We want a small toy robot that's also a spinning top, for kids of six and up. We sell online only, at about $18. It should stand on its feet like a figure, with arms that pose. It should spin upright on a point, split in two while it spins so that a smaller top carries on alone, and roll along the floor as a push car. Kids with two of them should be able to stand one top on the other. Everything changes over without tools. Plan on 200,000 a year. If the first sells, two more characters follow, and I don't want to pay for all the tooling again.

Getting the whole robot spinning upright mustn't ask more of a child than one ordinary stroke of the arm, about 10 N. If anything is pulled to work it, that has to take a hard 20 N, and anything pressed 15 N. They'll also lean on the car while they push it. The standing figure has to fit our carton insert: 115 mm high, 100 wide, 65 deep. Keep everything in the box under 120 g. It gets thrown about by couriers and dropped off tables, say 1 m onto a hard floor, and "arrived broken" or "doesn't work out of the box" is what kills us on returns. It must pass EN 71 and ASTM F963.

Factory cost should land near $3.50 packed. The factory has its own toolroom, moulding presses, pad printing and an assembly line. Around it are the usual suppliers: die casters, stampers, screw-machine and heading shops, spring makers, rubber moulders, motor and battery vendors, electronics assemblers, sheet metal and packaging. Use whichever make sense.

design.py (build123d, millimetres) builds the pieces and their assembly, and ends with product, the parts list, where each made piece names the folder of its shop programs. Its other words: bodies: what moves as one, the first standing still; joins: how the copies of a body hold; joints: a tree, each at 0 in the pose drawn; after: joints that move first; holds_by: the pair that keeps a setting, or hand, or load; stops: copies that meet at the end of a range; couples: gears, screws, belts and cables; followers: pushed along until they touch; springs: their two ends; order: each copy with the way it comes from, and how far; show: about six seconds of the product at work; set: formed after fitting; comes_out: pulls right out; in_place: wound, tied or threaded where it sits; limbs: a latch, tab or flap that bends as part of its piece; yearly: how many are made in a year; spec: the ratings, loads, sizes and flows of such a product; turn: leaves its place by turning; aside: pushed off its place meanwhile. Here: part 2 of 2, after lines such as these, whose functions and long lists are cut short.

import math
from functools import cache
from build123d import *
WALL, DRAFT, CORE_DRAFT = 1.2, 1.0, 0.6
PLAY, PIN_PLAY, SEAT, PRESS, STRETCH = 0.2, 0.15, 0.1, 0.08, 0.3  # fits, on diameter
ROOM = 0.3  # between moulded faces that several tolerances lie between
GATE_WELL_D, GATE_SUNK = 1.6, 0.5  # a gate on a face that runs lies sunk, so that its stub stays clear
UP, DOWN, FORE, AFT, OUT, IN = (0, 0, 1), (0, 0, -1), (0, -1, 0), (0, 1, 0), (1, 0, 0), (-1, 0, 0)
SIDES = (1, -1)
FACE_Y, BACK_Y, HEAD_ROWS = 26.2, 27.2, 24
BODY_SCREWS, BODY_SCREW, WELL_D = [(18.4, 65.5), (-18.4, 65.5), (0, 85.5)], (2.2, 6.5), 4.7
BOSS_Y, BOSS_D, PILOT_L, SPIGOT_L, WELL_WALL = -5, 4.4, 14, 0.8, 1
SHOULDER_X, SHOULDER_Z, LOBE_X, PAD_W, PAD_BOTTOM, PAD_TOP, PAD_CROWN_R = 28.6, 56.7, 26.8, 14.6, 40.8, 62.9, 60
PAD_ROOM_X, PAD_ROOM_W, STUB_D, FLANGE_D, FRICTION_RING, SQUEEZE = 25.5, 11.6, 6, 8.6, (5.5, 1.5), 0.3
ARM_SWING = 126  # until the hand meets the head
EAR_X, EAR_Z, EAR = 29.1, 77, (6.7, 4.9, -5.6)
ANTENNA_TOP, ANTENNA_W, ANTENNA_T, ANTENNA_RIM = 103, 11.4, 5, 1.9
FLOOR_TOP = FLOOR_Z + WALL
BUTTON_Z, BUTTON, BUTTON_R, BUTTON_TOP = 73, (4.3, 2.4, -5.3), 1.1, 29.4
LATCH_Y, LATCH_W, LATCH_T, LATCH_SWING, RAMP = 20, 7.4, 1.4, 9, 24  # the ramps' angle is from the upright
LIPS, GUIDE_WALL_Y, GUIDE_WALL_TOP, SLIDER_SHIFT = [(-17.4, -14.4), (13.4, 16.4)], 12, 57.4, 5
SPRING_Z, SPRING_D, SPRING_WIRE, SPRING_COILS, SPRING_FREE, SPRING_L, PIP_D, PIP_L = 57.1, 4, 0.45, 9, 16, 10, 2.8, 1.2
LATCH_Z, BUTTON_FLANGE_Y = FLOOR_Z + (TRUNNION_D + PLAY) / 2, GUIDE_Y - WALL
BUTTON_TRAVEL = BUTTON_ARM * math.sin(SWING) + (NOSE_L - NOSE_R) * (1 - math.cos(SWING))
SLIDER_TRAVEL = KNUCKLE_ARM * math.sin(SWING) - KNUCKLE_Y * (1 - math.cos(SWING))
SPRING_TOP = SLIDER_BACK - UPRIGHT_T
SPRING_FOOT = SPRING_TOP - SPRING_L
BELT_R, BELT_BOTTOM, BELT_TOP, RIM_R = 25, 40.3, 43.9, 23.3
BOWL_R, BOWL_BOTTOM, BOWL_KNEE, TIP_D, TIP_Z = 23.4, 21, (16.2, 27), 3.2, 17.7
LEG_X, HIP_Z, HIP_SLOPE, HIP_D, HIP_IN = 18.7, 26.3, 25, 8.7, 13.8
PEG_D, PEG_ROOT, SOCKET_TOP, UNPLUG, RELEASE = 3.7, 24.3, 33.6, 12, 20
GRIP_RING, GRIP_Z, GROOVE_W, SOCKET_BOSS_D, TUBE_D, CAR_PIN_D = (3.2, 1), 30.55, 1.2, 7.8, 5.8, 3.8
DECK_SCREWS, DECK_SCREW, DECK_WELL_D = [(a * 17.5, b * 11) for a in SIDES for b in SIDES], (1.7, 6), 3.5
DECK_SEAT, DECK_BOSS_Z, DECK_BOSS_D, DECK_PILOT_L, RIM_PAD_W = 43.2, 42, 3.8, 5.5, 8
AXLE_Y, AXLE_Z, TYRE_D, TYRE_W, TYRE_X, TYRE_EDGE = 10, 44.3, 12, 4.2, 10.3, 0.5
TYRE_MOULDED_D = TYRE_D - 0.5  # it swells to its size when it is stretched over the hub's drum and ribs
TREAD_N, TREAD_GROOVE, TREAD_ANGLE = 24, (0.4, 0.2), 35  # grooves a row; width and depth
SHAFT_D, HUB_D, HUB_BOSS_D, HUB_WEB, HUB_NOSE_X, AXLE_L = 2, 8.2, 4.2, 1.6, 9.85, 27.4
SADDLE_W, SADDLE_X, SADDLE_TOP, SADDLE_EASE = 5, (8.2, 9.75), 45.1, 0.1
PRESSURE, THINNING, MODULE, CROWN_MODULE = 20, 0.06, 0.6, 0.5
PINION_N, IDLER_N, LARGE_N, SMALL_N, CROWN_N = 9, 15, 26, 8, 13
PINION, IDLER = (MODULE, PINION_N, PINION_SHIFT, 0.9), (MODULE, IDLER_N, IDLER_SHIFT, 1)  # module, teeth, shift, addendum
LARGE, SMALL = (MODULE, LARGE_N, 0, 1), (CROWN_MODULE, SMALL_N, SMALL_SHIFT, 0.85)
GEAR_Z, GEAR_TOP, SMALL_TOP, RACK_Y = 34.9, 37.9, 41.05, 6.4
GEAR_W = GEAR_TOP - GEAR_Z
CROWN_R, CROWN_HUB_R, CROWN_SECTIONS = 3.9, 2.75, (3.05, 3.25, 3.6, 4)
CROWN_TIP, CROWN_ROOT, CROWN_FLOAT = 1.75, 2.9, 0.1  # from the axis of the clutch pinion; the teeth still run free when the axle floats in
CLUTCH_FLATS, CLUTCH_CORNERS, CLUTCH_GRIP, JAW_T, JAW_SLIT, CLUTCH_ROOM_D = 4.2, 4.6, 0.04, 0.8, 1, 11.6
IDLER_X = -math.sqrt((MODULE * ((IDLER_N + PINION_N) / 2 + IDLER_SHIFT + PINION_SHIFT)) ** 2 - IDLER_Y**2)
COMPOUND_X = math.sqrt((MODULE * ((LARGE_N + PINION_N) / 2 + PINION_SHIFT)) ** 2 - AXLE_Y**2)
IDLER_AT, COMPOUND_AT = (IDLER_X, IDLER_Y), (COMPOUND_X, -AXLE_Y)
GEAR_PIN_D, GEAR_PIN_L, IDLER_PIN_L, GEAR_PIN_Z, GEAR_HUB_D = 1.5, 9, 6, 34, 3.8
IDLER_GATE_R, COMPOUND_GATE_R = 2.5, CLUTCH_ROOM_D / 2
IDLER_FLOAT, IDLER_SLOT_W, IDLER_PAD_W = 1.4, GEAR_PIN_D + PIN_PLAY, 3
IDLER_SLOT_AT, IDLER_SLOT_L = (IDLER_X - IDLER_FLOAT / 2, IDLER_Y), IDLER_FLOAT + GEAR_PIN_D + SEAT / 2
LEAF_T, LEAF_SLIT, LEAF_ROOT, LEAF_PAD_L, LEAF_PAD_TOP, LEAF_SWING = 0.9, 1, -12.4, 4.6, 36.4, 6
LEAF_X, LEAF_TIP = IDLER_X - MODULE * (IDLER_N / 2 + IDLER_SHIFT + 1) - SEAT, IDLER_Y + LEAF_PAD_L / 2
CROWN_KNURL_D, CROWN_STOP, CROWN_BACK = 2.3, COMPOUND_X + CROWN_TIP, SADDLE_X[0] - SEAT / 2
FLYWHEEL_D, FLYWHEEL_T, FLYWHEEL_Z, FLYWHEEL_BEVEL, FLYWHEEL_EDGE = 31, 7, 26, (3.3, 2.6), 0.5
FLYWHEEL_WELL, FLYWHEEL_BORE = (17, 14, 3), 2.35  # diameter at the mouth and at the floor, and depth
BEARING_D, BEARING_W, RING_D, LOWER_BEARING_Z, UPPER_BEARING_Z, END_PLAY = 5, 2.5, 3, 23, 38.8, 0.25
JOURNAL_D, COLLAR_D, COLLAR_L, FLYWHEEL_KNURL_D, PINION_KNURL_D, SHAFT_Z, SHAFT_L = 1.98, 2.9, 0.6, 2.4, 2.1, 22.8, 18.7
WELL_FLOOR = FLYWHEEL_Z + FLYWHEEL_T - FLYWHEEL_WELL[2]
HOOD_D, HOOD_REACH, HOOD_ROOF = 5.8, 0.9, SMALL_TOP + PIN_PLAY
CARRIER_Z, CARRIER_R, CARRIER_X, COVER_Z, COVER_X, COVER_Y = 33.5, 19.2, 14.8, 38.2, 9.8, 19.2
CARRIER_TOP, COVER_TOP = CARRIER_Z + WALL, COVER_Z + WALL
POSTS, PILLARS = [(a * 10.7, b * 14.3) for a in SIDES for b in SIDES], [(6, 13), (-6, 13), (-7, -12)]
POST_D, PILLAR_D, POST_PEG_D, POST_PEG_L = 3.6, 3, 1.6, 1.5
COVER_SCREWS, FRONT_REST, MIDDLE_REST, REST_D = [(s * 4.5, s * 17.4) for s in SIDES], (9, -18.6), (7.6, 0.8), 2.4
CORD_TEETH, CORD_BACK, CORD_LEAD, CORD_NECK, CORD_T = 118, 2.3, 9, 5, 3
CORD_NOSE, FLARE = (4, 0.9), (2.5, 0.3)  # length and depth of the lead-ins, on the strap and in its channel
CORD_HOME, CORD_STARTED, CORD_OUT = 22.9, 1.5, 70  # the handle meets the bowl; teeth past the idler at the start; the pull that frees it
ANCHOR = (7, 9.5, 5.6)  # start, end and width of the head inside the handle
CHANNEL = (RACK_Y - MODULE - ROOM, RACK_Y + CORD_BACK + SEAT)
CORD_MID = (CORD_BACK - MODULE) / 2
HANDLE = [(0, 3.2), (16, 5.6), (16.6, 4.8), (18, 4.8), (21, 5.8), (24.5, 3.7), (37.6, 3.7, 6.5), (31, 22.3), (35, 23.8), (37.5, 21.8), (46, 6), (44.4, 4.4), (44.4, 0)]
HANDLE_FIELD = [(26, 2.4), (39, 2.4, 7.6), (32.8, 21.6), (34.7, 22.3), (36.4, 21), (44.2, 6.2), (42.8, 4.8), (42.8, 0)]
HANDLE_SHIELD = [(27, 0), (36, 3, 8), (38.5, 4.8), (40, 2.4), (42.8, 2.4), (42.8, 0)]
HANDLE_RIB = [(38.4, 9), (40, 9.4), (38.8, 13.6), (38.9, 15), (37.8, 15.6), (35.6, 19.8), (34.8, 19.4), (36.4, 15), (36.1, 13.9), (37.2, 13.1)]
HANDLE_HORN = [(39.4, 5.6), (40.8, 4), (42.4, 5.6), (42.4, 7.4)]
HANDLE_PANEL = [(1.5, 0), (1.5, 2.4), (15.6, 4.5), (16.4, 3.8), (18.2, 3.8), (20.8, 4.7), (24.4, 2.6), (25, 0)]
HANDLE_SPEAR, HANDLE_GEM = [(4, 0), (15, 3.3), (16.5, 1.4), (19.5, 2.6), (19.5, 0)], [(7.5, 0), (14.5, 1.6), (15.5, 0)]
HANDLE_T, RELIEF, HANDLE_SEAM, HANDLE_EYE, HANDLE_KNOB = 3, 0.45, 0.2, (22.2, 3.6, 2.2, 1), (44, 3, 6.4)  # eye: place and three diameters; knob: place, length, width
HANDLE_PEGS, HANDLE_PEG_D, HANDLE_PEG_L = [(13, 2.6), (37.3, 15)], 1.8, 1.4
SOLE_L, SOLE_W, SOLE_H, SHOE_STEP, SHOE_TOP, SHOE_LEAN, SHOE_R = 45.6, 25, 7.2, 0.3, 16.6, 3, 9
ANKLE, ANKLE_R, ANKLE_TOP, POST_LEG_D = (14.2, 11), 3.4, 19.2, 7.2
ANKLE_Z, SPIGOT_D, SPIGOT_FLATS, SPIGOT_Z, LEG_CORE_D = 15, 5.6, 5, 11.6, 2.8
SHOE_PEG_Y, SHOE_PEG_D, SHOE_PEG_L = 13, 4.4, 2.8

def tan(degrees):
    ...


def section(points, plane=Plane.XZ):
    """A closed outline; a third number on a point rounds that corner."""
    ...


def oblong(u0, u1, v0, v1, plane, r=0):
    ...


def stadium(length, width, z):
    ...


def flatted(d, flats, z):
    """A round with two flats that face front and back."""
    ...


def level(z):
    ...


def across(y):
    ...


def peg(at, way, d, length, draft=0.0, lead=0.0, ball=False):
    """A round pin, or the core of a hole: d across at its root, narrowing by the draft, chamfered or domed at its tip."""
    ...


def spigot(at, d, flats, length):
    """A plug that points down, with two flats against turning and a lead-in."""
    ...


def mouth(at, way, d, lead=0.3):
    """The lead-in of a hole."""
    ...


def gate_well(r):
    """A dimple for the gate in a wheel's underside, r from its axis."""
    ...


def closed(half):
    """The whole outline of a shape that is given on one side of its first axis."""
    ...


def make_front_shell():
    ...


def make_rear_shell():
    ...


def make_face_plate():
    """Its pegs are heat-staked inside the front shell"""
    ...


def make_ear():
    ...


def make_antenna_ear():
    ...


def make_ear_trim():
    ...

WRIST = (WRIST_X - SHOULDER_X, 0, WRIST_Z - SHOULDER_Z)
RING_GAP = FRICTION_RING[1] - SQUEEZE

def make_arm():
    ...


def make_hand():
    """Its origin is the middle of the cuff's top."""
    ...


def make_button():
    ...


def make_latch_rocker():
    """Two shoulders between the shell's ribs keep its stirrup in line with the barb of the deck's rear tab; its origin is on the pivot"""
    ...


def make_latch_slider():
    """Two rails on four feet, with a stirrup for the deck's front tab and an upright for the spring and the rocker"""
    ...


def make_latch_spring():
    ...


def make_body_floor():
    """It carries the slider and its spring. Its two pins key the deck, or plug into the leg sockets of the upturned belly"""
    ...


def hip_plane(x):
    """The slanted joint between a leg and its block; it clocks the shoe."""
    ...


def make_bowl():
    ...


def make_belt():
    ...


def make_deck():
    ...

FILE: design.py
def flare(x, z, way):
    """A ramp at an end of the cord's channel, cut up (1) or down (-1) into a plate whose edge is at x."""
    length, depth = FLARE
    ramp = [(x, z), (x - math.copysign(length, x), z), (x, z + way * depth)]
    return Solid.extrude(section(ramp, across(CHANNEL[0] - 0.5)).face(), (0, CHANNEL[1] - CHANNEL[0] + 1, 0))


def idler_slot(z, width=IDLER_SLOT_W):
    """The slot of the idler's pin, or an outline round it."""
    with BuildSketch(level(z)) as sketch, Locations(IDLER_SLOT_AT):
        SlotOverall(IDLER_SLOT_L + width - IDLER_SLOT_W, width)
    return sketch.sketch


def leaf_relief():
    """The leaf's underside rises toward its tip, away from the flywheel."""
    wedge = [(LEAF_ROOT + LEAF_SLIT, CARRIER_Z), (LEAF_TIP, CARRIER_Z), (LEAF_TIP, CARRIER_Z + ROOM)]
    return Solid.extrude(section(wedge, Plane.YZ.offset(LEAF_X)).face(), (-LEAF_T, 0, 0))


def make_gear_carrier():
    """The plate over the flywheel, with seats for the gears' pins and the walls of the cord's channel"""
    with BuildPart() as part:
        with BuildSketch(level(CARRIER_Z)):
            Circle(CARRIER_R)
            Rectangle(2 * CARRIER_X, 4 * CARRIER_R, mode=Mode.INTERSECT)
            Circle(tip_radius(PINION) + ROOM, mode=Mode.SUBTRACT)
            with Locations(*COVER_SCREWS):
                Circle(DECK_BOSS_D / 2 + ROOM, mode=Mode.SUBTRACT)
            with Locations(FRONT_REST):
                Circle(REST_D / 2 + 2 * ROOM, mode=Mode.SUBTRACT)
        extrude(amount=WALL)
        add([peg((x, y, CARRIER_Z), DOWN, POST_PEG_D, POST_PEG_L, lead=0.3) for x, y in POSTS])
        add([flare(s * CARRIER_X, CARRIER_TOP, -1) for s in SIDES], mode=Mode.SUBTRACT)
        # A slit frees the idler's leaf from the plate's edge; a pad on its tip stands behind the idler's teeth.
        inner, outer, edge, end, r = LEAF_X + LEAF_SLIT, LEAF_X - LEAF_T, -CARRIER_X - 1, LEAF_TIP + LEAF_SLIT, 0.45
        gap = [(edge, LEAF_ROOT), (outer, LEAF_ROOT, r), (outer, LEAF_TIP), (LEAF_X, LEAF_TIP), (LEAF_X, LEAF_ROOT, r), (inner, LEAF_ROOT, r), (inner, end, r), (edge, end)]
        extrude(section(gap, level(CARRIER_Z)), WALL, dir=UP, mode=Mode.SUBTRACT)
        extrude(oblong(outer, LEAF_X, LEAF_TIP - LEAF_PAD_L, LEAF_TIP, level(CARRIER_TOP)), LEAF_PAD_TOP - CARRIER_TOP)
        add(leaf_relief(), mode=Mode.SUBTRACT)
        near, far, x, (length, depth) = *CHANNEL, CARRIER_X, FLARE
        back = [(-x, far + depth), (length - x, far), (x - length, far), (x, far + depth), (x, far + WALL), (-x, far + WALL)]
        front = [(x, near - depth), (x - length, near), (0, near), (-2, near - depth), (-2, near - WALL), (x, near - WALL)]
        for wall in (back, front):
            extrude(section(wall, level(CARRIER_Z)), GEAR_TOP - PLAY - CARRIER_Z, dir=UP)
        add(peg((*MIDDLE_REST, CARRIER_TOP), UP, REST_D, COVER_Z - CARRIER_TOP, DRAFT))
        for x, y in PILLARS:
            add([peg((x, y, CARRIER_TOP), UP, PILLAR_D, COVER_Z - CARRIER_TOP, DRAFT), peg((x, y, COVER_Z), UP, POST_PEG_D, WALL + 0.4, lead=0.3)])
        # The gears run on low pads round their pins.
        at = (*COMPOUND_AT, GEAR_Z)
        add(peg(at, DOWN, CLUTCH_FLATS + 2 * JAW_T, GEAR_Z - CARRIER_TOP))
        add([peg(at, DOWN, GEAR_PIN_D + SEAT / 2, GEAR_Z - GEAR_PIN_Z), mouth(at, DOWN, GEAR_PIN_D, 0.15)], mode=Mode.SUBTRACT)
        extrude(idler_slot(GEAR_Z, IDLER_PAD_W), CARRIER_TOP - GEAR_Z)
        extrude(idler_slot(GEAR_Z), GEAR_PIN_Z - GEAR_Z, mode=Mode.SUBTRACT)
        extrude(idler_slot(GEAR_Z - 0.1), 0.1, taper=-45, mode=Mode.SUBTRACT)
    return part.part


def hood(d, top):
    """A round over the clutch pinion, cut back where the crown gear runs."""
    with BuildPart() as body:
        add(peg((*COMPOUND_AT, COVER_Z), UP, d, top - COVER_Z, DRAFT))
        split(bisect_by=Plane((COMPOUND_X + HOOD_REACH, 0, top), z_dir=(1, 0, tan(DRAFT))), keep=Keep.BOTTOM)
    return body.part


def make_gear_cover():
    """It roofs the gears and the cord, and carries the upper bearing and both axles; two screws hold it to the bowl"""
    pin, slot = GEAR_PIN_D + SEAT / 2, (SHAFT_D + PIN_PLAY) / 2
    with BuildPart() as part:
        with BuildSketch(level(COVER_Z)):
            add(oblong(-COVER_X, COVER_X, -COVER_Y, COVER_Y, Plane.XY, 1.5))
            add(idler_slot(0, GEAR_HUB_D + 0.4))
            with Locations(*PILLARS):
                Circle((POST_PEG_D + PLAY / 2) / 2, mode=Mode.SUBTRACT)
            with Locations(*COVER_SCREWS):
                Circle((DECK_SCREW[0] + ROOM) / 2, mode=Mode.SUBTRACT)
        extrude(amount=WALL)
        add([flare(s * COVER_X, COVER_Z, 1) for s in SIDES], mode=Mode.SUBTRACT)
        # It steadies both gear pins: the idler's in a blind slot, the clutch pinion's in the forked roof of a hood.
        pin_top = GEAR_PIN_Z + IDLER_PIN_L + PLAY
        extrude(idler_slot(COVER_TOP, GEAR_HUB_D), pin_top + 1 - COVER_TOP, taper=DRAFT)
        extrude(idler_slot(COVER_Z), pin_top - COVER_Z, mode=Mode.SUBTRACT)
        extrude(idler_slot(COVER_Z, IDLER_SLOT_W + 0.4), 0.2, taper=45, mode=Mode.SUBTRACT)
        x, y = COMPOUND_AT
        add(hood(HOOD_D + 2 * WALL, HOOD_ROOF + WALL))
        add([peg((x, y, COVER_Z), UP, HOOD_D, HOOD_ROOF - COVER_Z, DRAFT), mouth((x, y, HOOD_ROOF), UP, pin, 0.2)], mode=Mode.SUBTRACT)
        extrude(oblong(x - pin / 2, x + 3, y - pin / 2, y + pin / 2, level(SMALL_TOP), pin / 2 - 0.01), 2, mode=Mode.SUBTRACT)
        roof = UPPER_BEARING_Z + BEARING_W
        add(peg((0, 0, COVER_TOP), UP, BEARING_D + 2 * WALL, roof + WALL - COVER_TOP, DRAFT, 0.4))
        add([peg((0, 0, roof), DOWN, BEARING_D - PRESS / 2, roof - COVER_Z), peg((0, 0, roof), UP, RING_D + 1, 2), mouth((0, 0, COVER_Z), UP, BEARING_D, 0.9)], mode=Mode.SUBTRACT)
        # A wall stiffens the edge under the crown gear, from rest to rest.
        extrude(oblong(SADDLE_X[1] - WALL, SADDLE_X[1], 1.5 - COVER_Y, MIDDLE_REST[1] + 1, level(COVER_TOP)), 2.5)
        # Each axle runs in two slots of this one piece. The crown gear's saddle locates the front one; the other three stand back from their hubs.
        lean = (AXLE_Z - COVER_TOP) * tan(0.5)
        for y in (AXLE_Y, -AXLE_Y):
            for s in SIDES:
                ease = SADDLE_EASE if y > 0 else (1 - s) * SADDLE_EASE
                saddle = oblong(s * (SADDLE_X[0] - lean), s * (SADDLE_X[1] + lean - ease), y - SADDLE_W / 2, y + SADDLE_W / 2, level(COVER_TOP))
                extrude(saddle, SADDLE_TOP - COVER_TOP, taper=0.5)
            way_in = [(-slot, AXLE_Z - slot, slot - 0.01), (slot, AXLE_Z - slot, slot - 0.01), (slot, SADDLE_TOP - 0.3), (slot + 0.3, SADDLE_TOP), (-slot - 0.3, SADDLE_TOP), (-slot, SADDLE_TOP - 0.3)]
            extrude(section([(y + p[0], *p[1:]) for p in way_in], Plane.YZ), TYRE_X, both=True, mode=Mode.SUBTRACT)
    return part.part


def tip_radius(gear):
    module, teeth, shift, addendum = gear
    return module * (teeth / 2 + shift + addendum)


def base_radius(gear):
    return gear[0] * gear[1] / 2 * math.cos(math.radians(PRESSURE))


def half_tooth(gear, r):
    """Half the angle that a tooth takes at radius r: an involute with backlash, and parallel flanks under the base circle."""
    (module, teeth, shift, _), base = gear, base_radius(gear)
    if r < base:
        return math.asin(base * math.sin(half_tooth(gear, base)) / r)
    involute = lambda angle: math.tan(angle) - angle
    return (math.pi / 2 + 2 * shift * tan(PRESSURE) - THINNING / module) / teeth + involute(math.radians(PRESSURE)) - involute(math.acos(base / r))


def spur(gear, z=0):
    """Teeth with fully rounded roots; one points along +x."""
    (module, teeth, shift, _), base, tip = gear, base_radius(gear), tip_radius(gear)
    root, pitch = module * (teeth / 2 + shift - 1.25), 2 * math.pi / teeth
    foot = root + 0.38 * module
    polar = lambda r, angle: (r * math.cos(angle), r * math.sin(angle))
    flank = lambda r, side, k: polar(r, k * pitch + side * half_tooth(gear, r))
    with BuildSketch(level(z)) as sketch:
        with BuildLine():
            for k in range(teeth):
                for s in SIDES:
                    Line(flank(foot, s, k), flank(base, s, k))
                    Spline(*[flank(base + (tip - base) * (n / 4) ** 1.5, s, k) for n in range(5)])
                Line(flank(tip, -1, k), flank(tip, 1, k))
                ThreePointArc(flank(foot, 1, k), polar(root, (k + 0.5) * pitch), flank(foot, -1, k + 1))
        make_face()
    return sketch.sketch


def make_flywheel_pinion():
    """Its hub is pressed down onto the flywheel; upside down, its nose bears on the upper bearing's inner ring"""
    foot = WELL_FLOOR - GEAR_Z
    with BuildPart() as part:
        extrude(spur(PINION), GEAR_W, dir=UP)
        add(peg((0, 0, 0), DOWN, GEAR_HUB_D + 0.4, -foot, CORE_DRAFT))
        add(peg((0, 0, GEAR_W), UP, GEAR_HUB_D, UPPER_BEARING_Z - END_PLAY - GEAR_TOP, lead=0.4))
        add([peg((0, 0, foot), UP, PINION_KNURL_D - PRESS, 10), mouth((0, 0, foot), UP, PINION_KNURL_D, 0.2)], mode=Mode.SUBTRACT)
    return part.part


def make_idler_gear():
    """It passes the rack's pull to the flywheel pinion"""
    with BuildPart() as part:
        extrude(spur(IDLER), GEAR_W, dir=UP)
        Hole((GEAR_PIN_D + SEAT) / 2)
        add(gate_well(IDLER_GATE_R), mode=Mode.SUBTRACT)
    return part.part


def make_compound_gear():
    """Two sprung jaws grip the clutch pinion's hexagon, and two tongues centre it. It clicks over at 15 N mm, which is 4 N at the tyres"""
    jaw, room = CLUTCH_FLATS / 2, CLUTCH_ROOM_D / 2
    with BuildPart() as part:
        extrude(spur(LARGE), GEAR_W, dir=UP)
        with BuildSketch() as openings:
            Circle(room)
            with Locations(*[(0, s * (jaw + JAW_T / 2)) for s in SIDES]):
                Rectangle(2 * room, JAW_T, mode=Mode.SUBTRACT)
            Rectangle(4 * room, 2 * (jaw - JAW_SLIT), mode=Mode.SUBTRACT)
            add(flatted(CLUTCH_CORNERS + SEAT, CLUTCH_FLATS, 0))
            fillet([v for v in openings.vertices() if math.hypot(v.X, v.Y) > room - 0.1], 0.4)
        extrude(amount=GEAR_W, mode=Mode.SUBTRACT)
        add(gate_well(COMPOUND_GATE_R), mode=Mode.SUBTRACT)
    return part.part


def make_clutch_pinion():
    """Its teeth stand up through the cover, under the front axle; its hexagon has round corners and a lead-in"""
    with BuildPart() as part:
        # The teeth seat on the compound gear; the hexagon's gated end stays clear of the carrier
        with BuildSketch(level(GATE_SUNK)):
            RegularPolygon((CLUTCH_FLATS + CLUTCH_GRIP) / 2, 6, major_radius=False)
        extrude(amount=GEAR_W - GATE_SUNK)
        add(peg((0, 0, GEAR_W), DOWN, CLUTCH_CORNERS, GEAR_W - GATE_SUNK, lead=0.4), mode=Mode.INTERSECT)
        extrude(spur(SMALL, GEAR_W), SMALL_TOP - GEAR_TOP, dir=UP)
        Hole((GEAR_PIN_D + SEAT) / 2)
    return part.part


def crown_flank(r, d):
    """Half the thickness of a face gear's tooth at radius r, d from the pinion's axis: what the pinion leaves standing as it rolls by."""
    reach, halves = math.acos(d / (tip_radius(SMALL) + 0.05)), []
    for angle in (reach * k / 40 for k in range(-40, 41)):
        turn = (angle - math.pi / SMALL_N + half_tooth(SMALL, d / math.cos(angle))) * SMALL_N / CROWN_N
        halves.append((d * math.tan(angle) - r * math.sin(turn)) / math.cos(turn))
    return min(halves) - THINNING / 2


def make_crown_gear():
    """A face gear whose teeth stand on z = 0 and are braced by the hub; it lies between the axle's collar and a saddle"""
    height, back = CROWN_ROOT - CROWN_TIP, COMPOUND_X + CROWN_ROOT - CROWN_BACK

    def outline(r, like):
        flank = [(crown_flank(like, d - CROWN_FLOAT) * r / like, CROWN_ROOT - d) for d in (CROWN_TIP + 0.25 * k for k in range(4))]
        flank.append((flank[-1][0] + 0.15, -0.05))
        return section(flank + [(-y, z) for y, z in flank[::-1]], Plane.YZ.offset(r))

    with BuildPart() as part:
        tooth = loft([outline(CROWN_HUB_R - 0.2, CROWN_SECTIONS[0]), *(outline(r, r) for r in CROWN_SECTIONS)], ruled=True, mode=Mode.PRIVATE)
        add(peg((0, 0, 0), DOWN, 2 * CROWN_R, WALL))
        with PolarLocations(0, CROWN_N):
            add(tooth & peg((0, 0, -1), UP, 2 * CROWN_R, 3))
        add([peg((0, 0, 0), UP, 2 * CROWN_HUB_R, height), peg((0, 0, 0), DOWN, GEAR_HUB_D, -back)])
        Hole((CROWN_KNURL_D - PRESS) / 2)
        add(mouth((0, 0, height), DOWN, CROWN_KNURL_D, 0.1), mode=Mode.SUBTRACT)
    return part.part


def flywheel_outline():
    r, (across_by, up_by), (wide, narrow, depth), edge = FLYWHEEL_D / 2, FLYWHEEL_BEVEL, FLYWHEEL_WELL, FLYWHEEL_EDGE
    rim = [(r - across_by, 0), (r, up_by), (r, FLYWHEEL_T - edge), (r - edge, FLYWHEEL_T)]
    return [(0, 0), *rim, (wide / 2, FLYWHEEL_T), (narrow / 2, FLYWHEEL_T - depth), (0, FLYWHEEL_T - depth)]


def make_flywheel():
    """As large as the leg sockets allow, bevelled to lie deep in the bowl, and dished to keep its mass in the rim"""
    with BuildPart() as part:
        revolve(section(flywheel_outline()), Axis.Z)
        add([peg((0, 0, 0), UP, FLYWHEEL_BORE, FLYWHEEL_T), mouth((0, 0, 0), UP, FLYWHEEL_BORE, 0.15)], mode=Mode.SUBTRACT)
    return part.part


def shaft_outline(journal=JOURNAL_D):
    r, top = journal / 2, SHAFT_Z + SHAFT_L
    collar = [(r, LOWER_BEARING_Z + BEARING_W), (COLLAR_D / 2, LOWER_BEARING_Z + BEARING_W), (COLLAR_D / 2, FLYWHEEL_Z)]
    knurls = [(FLYWHEEL_KNURL_D / 2, FLYWHEEL_Z), (FLYWHEEL_KNURL_D / 2, WELL_FLOOR - 0.5), (PINION_KNURL_D / 2, WELL_FLOOR - 0.1), (PINION_KNURL_D / 2, GEAR_TOP)]
    points = [(0, SHAFT_Z), (r - 0.2, SHAFT_Z), (r, SHAFT_Z + 0.3), *collar, *knurls, (r, GEAR_TOP + 0.2), (r, top - 0.3), (r - 0.2, top), (0, top)]
    return [(x, z - SHAFT_Z) for x, z in points]


def make_flywheel_shaft():
    """Stepped, so that the flywheel passes over the pinion's knurl untouched; its ground journals slip into the MR52ZZ bearings' 2 mm bores"""
    with BuildPart() as part:
        revolve(section(shaft_outline()), Axis.Z)
    return part.part


def axle_outline(driven):
    r, half, seat = SHAFT_D / 2, AXLE_L / 2, CROWN_KNURL_D / 2
    collar = [(r, CROWN_STOP - COLLAR_L), (COLLAR_D / 2, CROWN_STOP - COLLAR_L), (COLLAR_D / 2, CROWN_STOP)]
    knurl = [(seat, CROWN_STOP), (seat, CROWN_BACK - 0.5), (r, CROWN_BACK - 0.2)]
    return [(0, -half), (r - 0.2, -half), (r, 0.3 - half), *(collar + knurl if driven else []), (r, half - 0.3), (r - 0.2, half), (0, half)]


def make_axle():
    """Knurled for the hubs"""
    with BuildPart() as part:
        revolve(section(axle_outline(driven=False)), Axis.Z)
    return part.part


def make_drive_axle():
    """The crown gear passes clear over a hub's knurl, and is pressed on a larger one against a collar"""
    with BuildPart() as part:
        revolve(section(axle_outline(driven=True)), Axis.Z)
    return part.part


def make_hub():
    """z = 0 is the inner side of the tyre; the axle is pressed to the floor of the blind bore."""
    bore, boss, rim, nose = (SHAFT_D - PRESS) / 2, HUB_BOSS_D / 2, HUB_D / 2, HUB_NOSE_X - TYRE_X
    with BuildPart() as part:
        drum = [(bore + 0.2, nose), (boss, nose), (boss, 0), (rim, 0), (rim, TYRE_W - 0.3), (rim - 0.3, TYRE_W)]
        groove = [(rim - 1, TYRE_W), (rim - 1.1, HUB_WEB), (boss, HUB_WEB), (boss - 0.1, TYRE_W)]
        blind = [(0, TYRE_W), (0, AXLE_L / 2 - TYRE_X), (bore, AXLE_L / 2 - TYRE_X), (bore, nose + 0.2)]
        revolve(section([*drum, *groove, *blind]), Axis.Z)
        with PolarLocations(rim - 0.1, 6):  # ribs drive the tyre
            add(peg((0, 0, 0), UP, 0.8, 3, lead=0.2))
    return part.part


def make_tyre():
    inside, outside, (width, depth) = (HUB_D - STRETCH) / 2, TYRE_MOULDED_D / 2, TREAD_GROOVE
    with BuildPart() as part:
        revolve(section([(inside, 0), (outside, 0, TYRE_EDGE), (outside, TYRE_W, TYRE_EDGE), (inside, TYRE_W)]), Axis.Z)
        # The tread: two staggered rows of slanted grooves
        for s in SIDES:
            with PolarLocations(outside, TREAD_N, s * 90 / TREAD_N), Locations((0, 0, TYRE_W / 2 + s * TYRE_W / 5)):
                Box(2 * depth, width, 0.4 * TYRE_W, rotation=(s * TREAD_ANGLE, 0, 0), mode=Mode.SUBTRACT)
    return part.part


# Ripcord: x = 0 is the nose of the handle, y = 0 the middle of the strap
CORD_PITCH = math.pi * MODULE
CORD_L = CORD_NECK + CORD_TEETH * CORD_PITCH + CORD_LEAD

def cord_anchor(grow=0.0):
    start, end, width = ANCHOR
    half = CORD_BACK - CORD_MID + grow
    return closed([(-1, half), (start - grow, half), (start - grow, width / 2 + grow), (end + grow, width / 2 + grow)])


def nose_bevel(side):
    """The nose is bevelled above (1) and below (-1), so that it finds its way through a sagging cord's channel."""
    length, depth = CORD_NOSE
    bevel = [(-CORD_L, side * CORD_T / 2), (length - CORD_L, side * CORD_T / 2), (-CORD_L, side * (CORD_T / 2 - depth))]
    return Solid.extrude(section(bevel, across(-CORD_BACK)).face(), (0, 2 * CORD_BACK, 0))


def make_ripcord():
    back, tip, root = CORD_BACK - CORD_MID, -CORD_MID - MODULE, 1.25 * MODULE - CORD_MID
    land, foot = (CORD_PITCH / 4 - THINNING / 2 + s * MODULE * tan(PRESSURE) for s in (-1, 1.25))
    edge = [(0, tip), (-CORD_NECK + 1.5, tip), (-CORD_NECK + 1, root)]
    for k in range(CORD_TEETH):
        x = -CORD_NECK - k * CORD_PITCH
        edge += [(x + foot, root), (x + land, tip), (x - land, tip), (x - foot, root)]
    with BuildPart() as part:
        extrude(section([*edge, (3 - CORD_L, root), (-CORD_L, back - 1.4), (-CORD_L, back - 0.6), (3 - CORD_L, back), (0, back)], level(-CORD_T / 2)), CORD_T, dir=UP)
        extrude(section(cord_anchor(), level(-CORD_T / 2)), CORD_T, dir=UP)
        add([nose_bevel(s) for s in SIDES], mode=Mode.SUBTRACT)
    return part.part


def make_handle_half():
    """Two alike close on the strap's head, each with pegs on one side and holes on the other."""
    floor, (eye, ring_d, pupil_d, dot_d), (knob, knob_l, knob_w) = level(HANDLE_T - RELIEF), HANDLE_EYE, HANDLE_KNOB
    with BuildPart() as part:
        extrude(section(closed(HANDLE), Plane.XY), HANDLE_T, dir=UP)
        chamfer(part.edges().group_by(Axis.Z)[-1], 0.3)
        chamfer(part.edges().group_by(Axis.Z)[0], HANDLE_SEAM)
        for field in (HANDLE_FIELD, HANDLE_PANEL):
            extrude(section(closed(field), floor), RELIEF, dir=UP, mode=Mode.SUBTRACT)
        # The relief: a shield, a spear with a sunk gem, a rib and a horn on each wing, an eye, and a knob in the notch
        for raised in (closed(HANDLE_SHIELD), closed(HANDLE_SPEAR), *([(x, s * y) for x, y in shape] for shape in (HANDLE_RIB, HANDLE_HORN) for s in SIDES)):
            extrude(section(raised, floor), RELIEF, dir=UP)
        extrude(section(closed(HANDLE_GEM), level(HANDLE_T)), RELIEF / 2, dir=DOWN, mode=Mode.SUBTRACT)
        with BuildSketch(floor), Locations((eye, 0)):
            Circle(ring_d / 2)
            Circle(pupil_d / 2, mode=Mode.SUBTRACT)
            Circle(dot_d / 2)
        extrude(amount=RELIEF)
        with BuildPart(mode=Mode.PRIVATE) as boss:
            with BuildSketch(), Locations((knob, 0)):
                Ellipse(knob_l / 2, knob_w / 2)
            extrude(amount=HANDLE_T)
            fillet(boss.edges().group_by(Axis.Z)[-1], 0.6)
        add(boss.part)
        extrude(section(cord_anchor(0.05), Plane.XY), CORD_T / 2 + SEAT / 2, dir=UP, mode=Mode.SUBTRACT)
        for x, y in HANDLE_PEGS:
            add(peg((x, y, 0), DOWN, HANDLE_PEG_D - SEAT, HANDLE_PEG_L, lead=0.2))
            add(peg((x, -y, 0), UP, HANDLE_PEG_D, HANDLE_PEG_L + 0.1), mode=Mode.SUBTRACT)
    return part.part


# Legs: the origin is on the floor, under the post


def leg_core():
    return peg((0, 0, SPIGOT_Z), UP, LEG_CORE_D, HIP_Z - 1.6 - SPIGOT_Z, CORE_DRAFT, ball=True)


def make_leg_post():
    with BuildPart() as part:
        add(peg((0, 0, ANKLE_TOP), UP, POST_LEG_D, 10))
        split(bisect_by=hip_plane(0), keep=Keep.BOTTOM)
        fillet(part.faces().sort_by(Axis.Z)[-1].edges(), 0.4)
        add(peg((0, 0, PEG_ROOT), UP, PEG_D, SOCKET_TOP - ROOM - PEG_ROOT, 0.5, ball=True))
        # The spigot goes through the collar into the shoe
        add(spigot((0, 0, ANKLE_TOP), SPIGOT_D - SEAT, SPIGOT_FLATS - SEAT, ANKLE_TOP - SPIGOT_Z))
        add(leg_core(), mode=Mode.SUBTRACT)
    return part.part


def ankle_outline(grow, z):
    x, y = ANKLE[0] / 2 + grow, ANKLE[1] / 2 + grow
    return oblong(-x, x, -y, y, level(z), ANKLE_R + grow)


def make_ankle_collar():
    with BuildPart() as part:
        extrude(ankle_outline(0, ANKLE_Z), ANKLE_TOP - ANKLE_Z, taper=DRAFT)
        fillet(part.edges().group_by(Axis.Z)[-1], 1.3)
        extrude(ankle_outline(-WALL, ANKLE_Z), ANKLE_TOP - WALL - ANKLE_Z, taper=DRAFT, mode=Mode.SUBTRACT)
        Hole((SPIGOT_D + PLAY) / 2, 2 * ANKLE_TOP)
    return part.part


def shoe_dome(inset):
    with BuildPart() as dome:
        extrude(stadium(SOLE_L - 2 * (SHOE_STEP + inset), SOLE_W - 2 * (SHOE_STEP + inset), SOLE_H), SHOE_TOP - inset - SOLE_H, taper=SHOE_LEAN)
        fillet(dome.edges().group_by(Axis.Z)[-1], SHOE_R - inset)
    return dome.part


def make_shoe():
    inner = shoe_dome(WALL / 2)
    with BuildPart() as part:
        add(shoe_dome(0))
        add(shoe_dome(WALL), mode=Mode.SUBTRACT)
        # A recess for the collar and a socket for the post
        add(extrude(ankle_outline(WALL, ANKLE_Z - WALL), 4, taper=-DRAFT, mode=Mode.PRIVATE) & inner)
        extrude(ankle_outline(PLAY / 2, ANKLE_Z), 3, taper=-DRAFT, mode=Mode.SUBTRACT)
        add(peg((0, 0, ANKLE_Z - WALL), DOWN, SPIGOT_D + 2 * WALL, ANKLE_Z - WALL - SPIGOT_Z, DRAFT))
        extrude(flatted(SPIGOT_D, SPIGOT_FLATS, ANKLE_Z), SPIGOT_Z - ANKLE_Z, mode=Mode.SUBTRACT)
        # Pegs into the sole
        for s in SIDES:
            add(peg((0, s * SHOE_PEG_Y, SOLE_H), UP, SHOE_PEG_D + 0.5, 10, -DRAFT) & inner)
            add(peg((0, s * SHOE_PEG_Y, SOLE_H), DOWN, SHOE_PEG_D - SEAT, SHOE_PEG_L, lead=0.3))
            add(peg((0, s * SHOE_PEG_Y, SOLE_H - SHOE_PEG_L), UP, SHOE_PEG_D - 2.1, 9.2, CORE_DRAFT), mode=Mode.SUBTRACT)
    return part.part


def make_sole():
    with BuildPart() as part:
        extrude(stadium(SOLE_L, SOLE_W, SOLE_H), -SOLE_H, taper=CORE_DRAFT)
        fillet(part.edges().group_by(Axis.Z)[0], 0.4)
        extrude(stadium(SOLE_L - 2 * WALL, SOLE_W - 2 * WALL, SOLE_H), WALL - SOLE_H, taper=CORE_DRAFT, mode=Mode.SUBTRACT)
        for s in SIDES:
            at = (0, s * SHOE_PEG_Y, SOLE_H)
            add(peg(at, DOWN, SHOE_PEG_D + 2.2, SOLE_H - WALL, -DRAFT))
            add([peg(at, DOWN, SHOE_PEG_D, SHOE_PEG_L), peg(at, DOWN, SHOE_PEG_D - 0.2, SOLE_H - WALL, DRAFT), mouth(at, DOWN, SHOE_PEG_D, 0.2)], mode=Mode.SUBTRACT)
    return part.part


# Bought parts


def tapping_screw(d, length):
    with BuildPart() as part:
        revolve(section([(0, -length), (0.09 * d, -length), (d / 2, 0.8 * d - length), (d / 2, 0), (0.95 * d, 0), (0.95 * d, 0.48 * d), (0.64 * d, 0.83 * d), (0, 0.83 * d)]), Axis.Z)
        with BuildSketch(level(0.83 * d)):
            Rectangle(d, 0.22 * d)
            Rectangle(0.22 * d, d)
        extrude(amount=-0.5 * d, mode=Mode.SUBTRACT)
    return part.part


def ring(bore, outside):
    """One ring of a shielded ball bearing MR52ZZ."""
    with BuildPart() as part:
        revolve(oblong(bore / 2, outside / 2, 0, BEARING_W, Plane.XZ), Axis.Z)
    return part.part


def o_ring(bore, cord):
    with BuildPart() as part:
        Torus((bore + cord) / 2, cord / 2)
    return part.part


def dowel(d, length):
    with BuildPart() as part:
        Cylinder(d / 2, length, align=(Align.CENTER, Align.CENTER, Align.MIN))
        chamfer(part.edges().filter_by(GeomType.CIRCLE), d / 10)
    return part.part


def meshing(angle, teeth, at, mate_teeth, mate_at):
    """How far a gear at mate_at is turned to mesh with one that is turned by angle."""
    way = math.degrees(math.atan2(mate_at[1] - at[1], mate_at[0] - at[0]))
    return way + 180 + (180 - (angle - way) * teeth) / mate_teeth


PINION_TURN = meshing(0, LARGE_N, COMPOUND_AT, PINION_N, (0, 0))
IDLER_TURN = meshing(PINION_TURN, PINION_N, (0, 0), IDLER_N, IDLER_AT)
CORD_X = IDLER_X - math.radians((IDLER_TURN - 90) % (360 / IDLER_N)) * MODULE * IDLER_N / 2 + CORD_NECK + (CORD_TEETH - CORD_STARTED) * CORD_PITCH
CORD_IN = CORD_HOME - CORD_X
CORD_AT = Pos(CORD_X, RACK_Y + CORD_MID, (GEAR_Z + GEAR_TOP) / 2)
TURNS = [Rot(0, 0, 0), Rot(0, 0, 180)]  # the left side, and the right
WHEELS = [Pos(s * TYRE_X, y, AXLE_Z) * Rot(0, s * 90, 0) for y in (-AXLE_Y, AXLE_Y) for s in SIDES]
BEARINGS = [Pos(0, 0, z) for z in (LOWER_BEARING_Z, UPPER_BEARING_Z)]

if __name__ == "__main__":
    trim, arm, hand, post, collar, shoe, sole = make_ear_trim(), make_arm(), make_hand(), make_leg_post(), make_ankle_collar(), make_shoe(), make_sole()
    hub, tyre, handle = make_hub(), make_tyre(), make_handle_half()
    body_screw, deck_screw = tapping_screw(*BODY_SCREW), tapping_screw(*DECK_SCREW)
    friction_ring, grip_ring = o_ring(*FRICTION_RING), o_ring(*GRIP_RING)
    inner_ring, outer_ring = ring(SHAFT_D, RING_D), ring(RING_D + 0.1, BEARING_D)
    ears = [turn * Pos(EAR_X, 0, EAR_Z) for turn in TURNS]
    shoulders = [turn * Pos(SHOULDER_X, 0, SHOULDER_Z) for turn in TURNS]
    feet = [turn * Pos(LEG_X, 0, 0) for turn in TURNS]
    assembly = Compound(children=[
        Location() * make_bowl(),  # Bowl-1
        Location() * make_belt(),  # Belt-1
        Location() * make_deck(),  # Deck-1
        *[Pos(x, y, z) * deck_screw for places, z in ((DECK_SCREWS, DECK_SEAT), (COVER_SCREWS, COVER_TOP)) for x, y in places],  # Deck screw
        *[place * Pos(0, 0, GRIP_Z) * grip_ring for place in feet],  # Grip ring
        Location() * make_gear_carrier(),  # Gear carrier-1
        Location() * make_gear_cover(),  # Gear cover-1
        Pos(*COMPOUND_AT, GEAR_PIN_Z) * dowel(GEAR_PIN_D, GEAR_PIN_L),  # Gear pin-1
        Pos(*IDLER_AT, GEAR_PIN_Z) * dowel(GEAR_PIN_D, IDLER_PIN_L),  # Idler pin-1
        *[place * outer_ring for place in BEARINGS],  # Bearing outer ring
        *[place * inner_ring for place in BEARINGS],  # Bearing inner ring
        Pos(0, 0, SHAFT_Z) * make_flywheel_shaft(),  # Flywheel shaft-1
        Pos(0, 0, FLYWHEEL_Z) * make_flywheel(),  # Flywheel-1
        Pos(0, 0, GEAR_Z) * Rot(0, 0, PINION_TURN) * make_flywheel_pinion(),  # Flywheel pinion-1
        Pos(*IDLER_AT, GEAR_Z) * Rot(0, 0, IDLER_TURN) * make_idler_gear(),  # Idler gear-1
        Pos(*COMPOUND_AT, GEAR_Z) * make_compound_gear(),  # Compound gear-1
        Pos(*COMPOUND_AT, GEAR_Z) * make_clutch_pinion(),  # Clutch pinion-1
        Pos(COMPOUND_X + CROWN_ROOT, -AXLE_Y, AXLE_Z) * Rot(0, -90, 0) * make_crown_gear(),  # Crown gear-1
        Pos(0, -AXLE_Y, AXLE_Z) * Rot(0, 90, 0) * make_drive_axle(),  # Drive axle-1
        Pos(0, AXLE_Y, AXLE_Z) * Rot(0, 90, 0) * make_axle(),  # Axle-1
        *[place * hub for place in WHEELS],  # Hub
        *[place * tyre for place in WHEELS],  # Tyre
        Location() * make_front_shell(),  # Front shell-1
        Location() * make_rear_shell(),  # Rear shell-1
        *[Pos(x, BOSS_Y + WALL, z) * Rot(-90, 0, 0) * body_screw for x, z in BODY_SCREWS],  # Body screw
        Location() * make_face_plate(),  # Face plate-1
        ears[0] * make_antenna_ear(),  # Antenna ear-1
        ears[1] * make_ear(),  # Ear-1
        *[place * trim for place in ears],  # Ear trim
        Location() * make_body_floor(),  # Body floor-1
        Location() * make_button(),  # Button-1
        Pos(0, LATCH_Y, LATCH_Z) * make_latch_rocker(),  # Latch rocker-1
        Location() * make_latch_slider(),  # Latch slider-1
        Pos(0, SPRING_FOOT, SPRING_Z) * Rot(-90, 0, 0) * make_latch_spring(),  # Latch spring-1
        *[place * arm for place in shoulders],  # Arm
        *[turn * Pos(PAD_ROOM_X - RING_GAP / 2, 0, SHOULDER_Z) * Rot(0, 90, 0) * friction_ring for turn in TURNS],  # Friction ring
        *[place * Pos(WRIST) * hand for place in shoulders],  # Hand
        *[place * post for place in feet],  # Leg post
        *[place * collar for place in feet],  # Ankle collar
        *[place * shoe for place in feet],  # Shoe
        *[place * sole for place in feet],  # Sole
        CORD_AT * make_ripcord(),  # Ripcord-1
        *[CORD_AT * Rot(turn, 0, 0) * handle for turn in (0, 180)],  # Handle half
    ])

BLUE, BLACK, GREY, WHITE = "#2aa5e0 plastic", "#262628 plastic", "#8e8e92 plastic", "#eeeeea plastic"
MADE = {
    "Front shell": ("ABS", BLUE), "Rear shell": ("ABS", BLUE), "Face plate": ("ABS", BLACK), "Ear": ("ABS", BLACK), "Antenna ear": ("ABS", BLACK),
    "Ear trim": ("ABS", BLUE), "Arm": ("ABS", GREY), "Hand": ("ABS", BLACK), "Button": ("ABS", BLACK), "Latch rocker": ("acetal (POM)", WHITE), "Latch slider": ("acetal (POM)", WHITE),
    "Latch spring": ("stainless steel 304", "stainless steel"), "Body floor": ("ABS", BLACK),
    "Bowl": ("ABS", BLUE), "Belt": ("ABS", BLACK), "Deck": ("ABS", BLUE), "Gear carrier": ("ABS", WHITE), "Gear cover": ("acetal (POM)", WHITE),
    **{name: ("cold-heading steel C10C", "nickel") for name in ("Flywheel shaft", "Drive axle", "Axle")}, "Flywheel": ("cold-heading steel C10C", "zinc steel"),
    **{name: ("acetal (POM)", WHITE) for name in ("Flywheel pinion", "Idler gear", "Compound gear", "Clutch pinion")}, "Crown gear": ("PA6", WHITE),
    "Hub": ("acetal (POM)", WHITE), "Tyre": ("TPE", "black rubber"),
    "Leg post": ("ABS", GREY), "Ankle collar": ("ABS", BLACK), "Shoe": ("ABS", BLUE), "Sole": ("ABS", BLUE),
    "Ripcord": ("PA6", BLACK), "Handle half": ("ABS", BLUE),
}
PIECES = {name: {"folder": name.lower().replace(" ", "_"), "material": material, "finish": finish} for name, (material, finish) in MADE.items()}
BEARING = {"bought": "miniature ball bearing MR52ZZ 2x5x2.5", "material": "bearing steel 100Cr6", "finish": "steel"}
BOUGHT = {
    "Body screw": {"bought": "TAPPING {}x{}".format(*BODY_SCREW)},
    "Deck screw": {"bought": "TAPPING {}x{}".format(*DECK_SCREW)},
    "Friction ring": {"bought": "ORING {}x{}".format(*FRICTION_RING)},
    "Grip ring": {"bought": "ORING {}x{}".format(*GRIP_RING)},
    "Gear pin": {"bought": f"ISO2338 {GEAR_PIN_D}x{GEAR_PIN_L}"},
    "Idler pin": {"bought": f"ISO2338 {GEAR_PIN_D}x{IDLER_PIN_L}"},
    "Bearing outer ring": {**BEARING, "grams": 0.14},
    "Bearing inner ring": {**BEARING, "grams": 0.06},
}


def copies(name, *numbers):
    return [f"{name}-{n}" for n in numbers]


def put(names, way=UP, travel=20):
    return {"put": names if isinstance(names, list) else [names], "from": way, "travel": travel}


def hinge(name, on, at, axis, **more):
    return {"name": name, "type": "hinge", "on": on, "moves": name, "at": at, "axis": axis, **more}


def slide(name, on, at, axis, travel, **more):
    return {"name": name, "type": "slide", "on": on, "moves": name, "at": at, "axis": axis, "range": [0, travel], **more}


def leg(n):
    return [f"{name}-{n}" for name in ("Leg post", "Ankle collar", "Shoe", "Sole")]


def axle_steps(n):
    wheels = [(2 * n - 1, OUT), (2 * n, IN)]
    return [put(AXLES[n - 1]), *([put("Crown gear-1", OUT)] if n == 1 else []), *[put(f"{name}-{k}", way, 10) for name in ("Hub", "Tyre") for k, way in wheels]]


SPIN = 500 * 360  # the top turns without end
HANDS, AXLES = [(1, "left", OUT), (2, "right", IN)], ["Drive axle-1", "Axle-1"]
product = {
    "name": "JJRC R7 spinning-top robot",
    "yearly": 200000,
    "pieces": {**PIECES, "Face plate": {**PIECES["Face plate"], "set": True}, **BOUGHT},
    "bodies": {
        "legs": leg(1) + leg(2),
        "belly": ["Bowl-1", "Belt-1", "Deck-1", "Gear carrier-1", "Gear cover-1", "Gear pin-1",
                  *copies("Deck screw", 1, 2, 3, 4, 5, 6), *copies("Grip ring", 1, 2), *copies("Bearing outer ring", 1, 2)],
        "flywheel": ["Flywheel-1", "Flywheel shaft-1", "Flywheel pinion-1", *copies("Bearing inner ring", 1, 2)],
        "idler pin": ["Idler pin-1"],
        "idler": ["Idler gear-1"],
        "compound gear": ["Compound gear-1", "Clutch pinion-1"],  # they turn as one until the clutch slips
        "front axle": ["Drive axle-1", "Crown gear-1", *copies("Hub", 1, 2), *copies("Tyre", 1, 2)],
        "rear axle": ["Axle-1", *copies("Hub", 3, 4), *copies("Tyre", 3, 4)],
        "ripcord": ["Ripcord-1", *copies("Handle half", 1, 2)],
        "upper body": ["Front shell-1", "Rear shell-1", "Face plate-1", "Antenna ear-1", "Ear-1", *copies("Ear trim", 1, 2), "Body floor-1", "Latch spring-1", *copies("Body screw", 1, 2, 3)],
        "button": ["Button-1"],
        "rocker": ["Latch rocker-1"],
        "slider": ["Latch slider-1"],
        **{f"{side} arm": [f"Arm-{n}", f"Hand-{n}", f"Friction ring-{n}"] for n, side, _ in HANDS},
    },
    "joins": [
        *[[name, "Flywheel shaft-1", "press"] for name in ("Flywheel-1", "Flywheel pinion-1")],
        ["Crown gear-1", "Drive axle-1", "press"],
        *[[f"Hub-{k}", AXLES[k > 2], "press"] for k in range(1, 5)],
        *[[f"Tyre-{k}", f"Hub-{k}", "press"] for k in range(1, 5)],
        # The bearings sit lightly in their seats; shoulders locate them, with the rotor between.
        ["Bearing outer ring-1", "Bowl-1", "press"], ["Bearing outer ring-2", "Gear cover-1", "press"],
        ["Face plate-1", "Front shell-1", "stake"],
        # Small ABS pieces that a child might pull off are solvent-cemented on their spigots
        ["Ear trim-1", "Antenna ear-1", "glue"], ["Ear trim-2", "Ear-1", "glue"], ["Handle half-1", "Handle half-2", "glue"],
        *[[f"{a}-{n}", f"{b}-{n}", "glue"] for a, b in (("Hand", "Arm"), ("Leg post", "Shoe"), ("Shoe", "Sole")) for n in (1, 2)],
    ],
    "joints": [
        # A rubber ring in each socket grips the leg's peg. Off its legs, the robot spins on its tip: the floor carries it then, not the legs
        {"name": "top", "type": "turn-slide", "on": "legs", "moves": "belly", "at": [0, 0, TIP_Z], "axis": UP,
         "range": {"slide": [0, UNPLUG], "turn": [-SPIN, SPIN]}, "comes_out": True, "holds_by": ["Grip ring-1", "Leg post-1"], "after": {"top.slide": UNPLUG}},
        {"name": "ripcord", "type": "turn-slide", "on": "belly", "moves": "ripcord", "at": [-CORD_OUT, 0, GEAR_Z], "axis": OUT, "about": UP,
         "range": {"slide": [CORD_IN, CORD_OUT], "turn": [-SPIN, SPIN]}, "comes_out": True, "after": {"left arm": 90, "ripcord.slide": CORD_OUT}},
        slide("idler pin", "belly", [*IDLER_AT, GEAR_Z], IN, IDLER_FLOAT, after={"ripcord.slide": CORD_OUT}),
        hinge("idler", "idler pin", [*IDLER_AT, GEAR_Z], UP),
        hinge("flywheel", "belly", [0, 0, FLYWHEEL_Z], UP),
        hinge("compound gear", "belly", [*COMPOUND_AT, GEAR_Z], UP),
        hinge("front axle", "belly", [0, -AXLE_Y, AXLE_Z], OUT),
        hinge("rear axle", "belly", [0, AXLE_Y, AXLE_Z], OUT),
        # The latch holds the body by both tabs; it lifts off only while the button is pressed.
        slide("upper body", "belly", [0, 0, BELT_TOP], UP, RELEASE, comes_out=True, lifts_off=True, after={"button": BUTTON_TRAVEL}),
        slide("button", "upper body", [0, BACK_Y, BUTTON_Z], FORE, BUTTON_TRAVEL),
        hinge("rocker", "upper body", [0, LATCH_Y, LATCH_Z], OUT, range=[0, LATCH_SWING]),
        slide("slider", "upper body", [0, 0, FLOOR_TOP], FORE, SLIDER_TRAVEL),
        *[hinge(f"{side} arm", "upper body", [way[0] * SHOULDER_X, 0, SHOULDER_Z], IN, range=[-ARM_SWING, ARM_SWING],
                holds_by=[f"Friction ring-{n}", "Front shell-1"], **({"after": {"ripcord.slide": CORD_OUT}} if way == OUT else {})) for n, side, way in HANDS],
    ],
    "stops": [
        {"joint": "button", "at": 0, "between": ["Button-1", "Rear shell-1"]},
        {"joint": "slider", "at": SLIDER_TRAVEL, "between": ["Latch slider-1", "Front shell-1"]},
        {"joint": "upper body", "at": 0, "between": ["Body floor-1", "Deck-1"]},
        *[{"joint": "idler pin", "at": end, "between": ["Idler pin-1", "Gear cover-1"]} for end in (0, IDLER_FLOAT)],
        {"joint": "top.slide", "at": 0, "between": ["Leg post-1", "Bowl-1"]},
        {"joint": "ripcord.slide", "at": CORD_IN, "between": ["Handle half-1", "Bowl-1"]},
        *[{"joint": f"{side} arm", "at": s * ARM_SWING, "between": [f"Hand-{n}", half]} for n, side, _ in HANDS for s, half in zip(SIDES, ("Front shell-1", "Rear shell-1"))],
    ],
    # There is no motor: a pull of 11 N takes the cord to 2.5 m/s and the flywheel to 8,800 rpm. The whole robot stands on its tip from 7,500.
    "couples": [
        # The rack drives the flywheel only on its way out, while its teeth are at the idler; then the flywheel runs on, and its drag spins the robot
        {"follows": "idler", "drive": "ripcord.slide", "ratio": -math.degrees(2 / (MODULE * IDLER_N)), "between": ["Idler gear-1", "Ripcord-1"]},
        {"follows": "flywheel", "drive": "idler", "ratio": -IDLER_N / PINION_N, "between": ["Flywheel pinion-1", "Idler gear-1"]},
        {"follows": "compound gear", "drive": "flywheel", "ratio": -PINION_N / LARGE_N, "between": ["Compound gear-1", "Flywheel pinion-1"]},
        {"follows": "front axle", "drive": "compound gear", "ratio": SMALL_N / CROWN_N, "between": ["Crown gear-1", "Clutch pinion-1"]},
    ],
    "limbs": [{"name": "idler leaf", "of": "Gear carrier-1", "box": [[LEAF_X - LEAF_T - ROOM, LEAF_ROOT + LEAF_SLIT / 2, CARRIER_Z - ROOM], [LEAF_X + ROOM, LEAF_TIP + ROOM, GEAR_TOP]],
               "at": [LEAF_X - LEAF_T / 2, LEAF_ROOT + LEAF_SLIT / 2, CARRIER_Z], "axis": UP, "range": [0, LEAF_SWING]}],
    "followers": [
        {"joint": "idler leaf", "between": ["idler leaf", "Idler gear-1"], "toward": -1},
        {"joint": "rocker", "between": ["Latch rocker-1", "Button-1"], "toward": -1},
        {"joint": "slider", "between": ["Latch slider-1", "Latch rocker-1"], "toward": -1},
    ],
    "springs": [{"copy": "Latch spring-1", "from": ["upper body", [0, SPRING_FOOT, SPRING_Z]], "to": ["slider", [0, SPRING_TOP, SPRING_Z]]}],
    "order": [
        {"group": "rotor", "steps": [put("Flywheel shaft-1"), put("Flywheel-1"), put("Flywheel pinion-1")]},
        {"group": "carrier", "steps": [put("Gear carrier-1"), put("Gear pin-1")]},
        {"group": "clutch", "steps": [put("Compound gear-1"), put("Clutch pinion-1")]},
        {"group": "cover", "steps": [put("Gear cover-1"), put(["Bearing outer ring-2", "Bearing inner ring-2"], DOWN)]},
        {"group": "front axle", "steps": axle_steps(1)},
        {"group": "rear axle", "steps": axle_steps(2)},
        {"group": "front", "steps": [put("Front shell-1"), put("Face plate-1", FORE)]},
        # The slider is laid on forward of its place and pushed back under the lips; the spring, squeezed in over both pips, keeps it there.
        {"group": "floor", "steps": [put("Body floor-1"), {"put": ["Latch slider-1"], "path": [[0, -SLIDER_SHIFT, 0], [0, 0, 20]]}, put("Latch spring-1")]},
        {"group": "left ear", "steps": [put("Antenna ear-1"), put("Ear trim-1", OUT)]},
        {"group": "right ear", "steps": [put("Ear-1"), put("Ear trim-2", IN)]},
        *[{"group": f"{side} arm", "steps": [put(f"Arm-{n}"), {"put": [f"Friction ring-{n}"], "in_place": "opened"}, put(f"Hand-{n}", DOWN)]} for n, side, _ in HANDS],
        *[{"group": f"{side} leg", "steps": [put(name) for name in leg(n)[::-1]]} for n, side, _ in HANDS],
        {"group": "ripcord", "steps": [put("Handle half-2"), put("Ripcord-1"), put("Handle half-1")]},
        {"group": "upper body", "steps": [
            put("Rear shell-1"), *[put(name, FORE, 50) for name in ("Button-1", "Latch rocker-1", "@floor", "@left ear", "@right ear", "@left arm", "@right arm", "@front")],
            put(copies("Body screw", 1, 2, 3), AFT, 40),
        ]},
        {"group": "belly", "steps": [
            put("Bowl-1"), put(copies("Grip ring", 1, 2)), put(["Bearing outer ring-1", "Bearing inner ring-1"]), put("@rotor"), put("@carrier"), put("@ripcord", OUT, 50),
            *[put(name, UP, 25) for name in ("Idler gear-1", "Idler pin-1", "@clutch", "@cover")], put(copies("Deck screw", 5, 6)),
            *[put(name, UP, 25) for name in ("Belt-1", "@front axle", "@rear axle", "Deck-1")], put(copies("Deck screw", 1, 2, 3, 4)),
        ]},
        put("@upper body"),
        # The barbs' ramps open the latch: they turn the rocker aside as well as the slider
        {**put("@belly", DOWN), "aside": {"Latch slider-1": [0, -SLIDER_TRAVEL, 0]}},
        put("@left leg", DOWN), put("@right leg", DOWN),
    ],
    "show": [
        {"move": {"left arm": 90, "right arm": 90}, "seconds": 0.6},
        {"move": {"top.slide": UNPLUG}, "seconds": 0.4},
        {"move": {"ripcord.slide": CORD_IN}, "seconds": 1.0},
        {"move": {"ripcord.slide": CORD_OUT}, "seconds": 0.6},
        {"move": {"left arm": 0, "right arm": 0}, "seconds": 0.3},
        {"move": {"top.turn": 720, "ripcord.turn": -720}, "seconds": 1.6},
        {"move": {"button": BUTTON_TRAVEL}, "seconds": 0.4},
        {"move": {"upper body": RELEASE, "left arm": -40, "right arm": -40}, "seconds": 0.7},
        {"move": {"rear axle": 720, "button": 0}, "seconds": 0.8},
    ],
    "spec": {
        "size": [None, None, ANTENNA_TOP],
        "grams": 93,
        "work": [
            {"drive": "ripcord.slide", "by": "hand", "out": "flywheel", "travel": math.degrees((CORD_OUT - CORD_IN) / (MODULE * PINION_N / 2))},
            {"drive": "button", "by": "finger", "out": "slider", "travel": SLIDER_TRAVEL},
        ],
        "loads": [{"joint": "ripcord.slide", "newtons": 20}, {"joint": "button", "newtons": 15}],  # a child's hard pull and push
    },
}
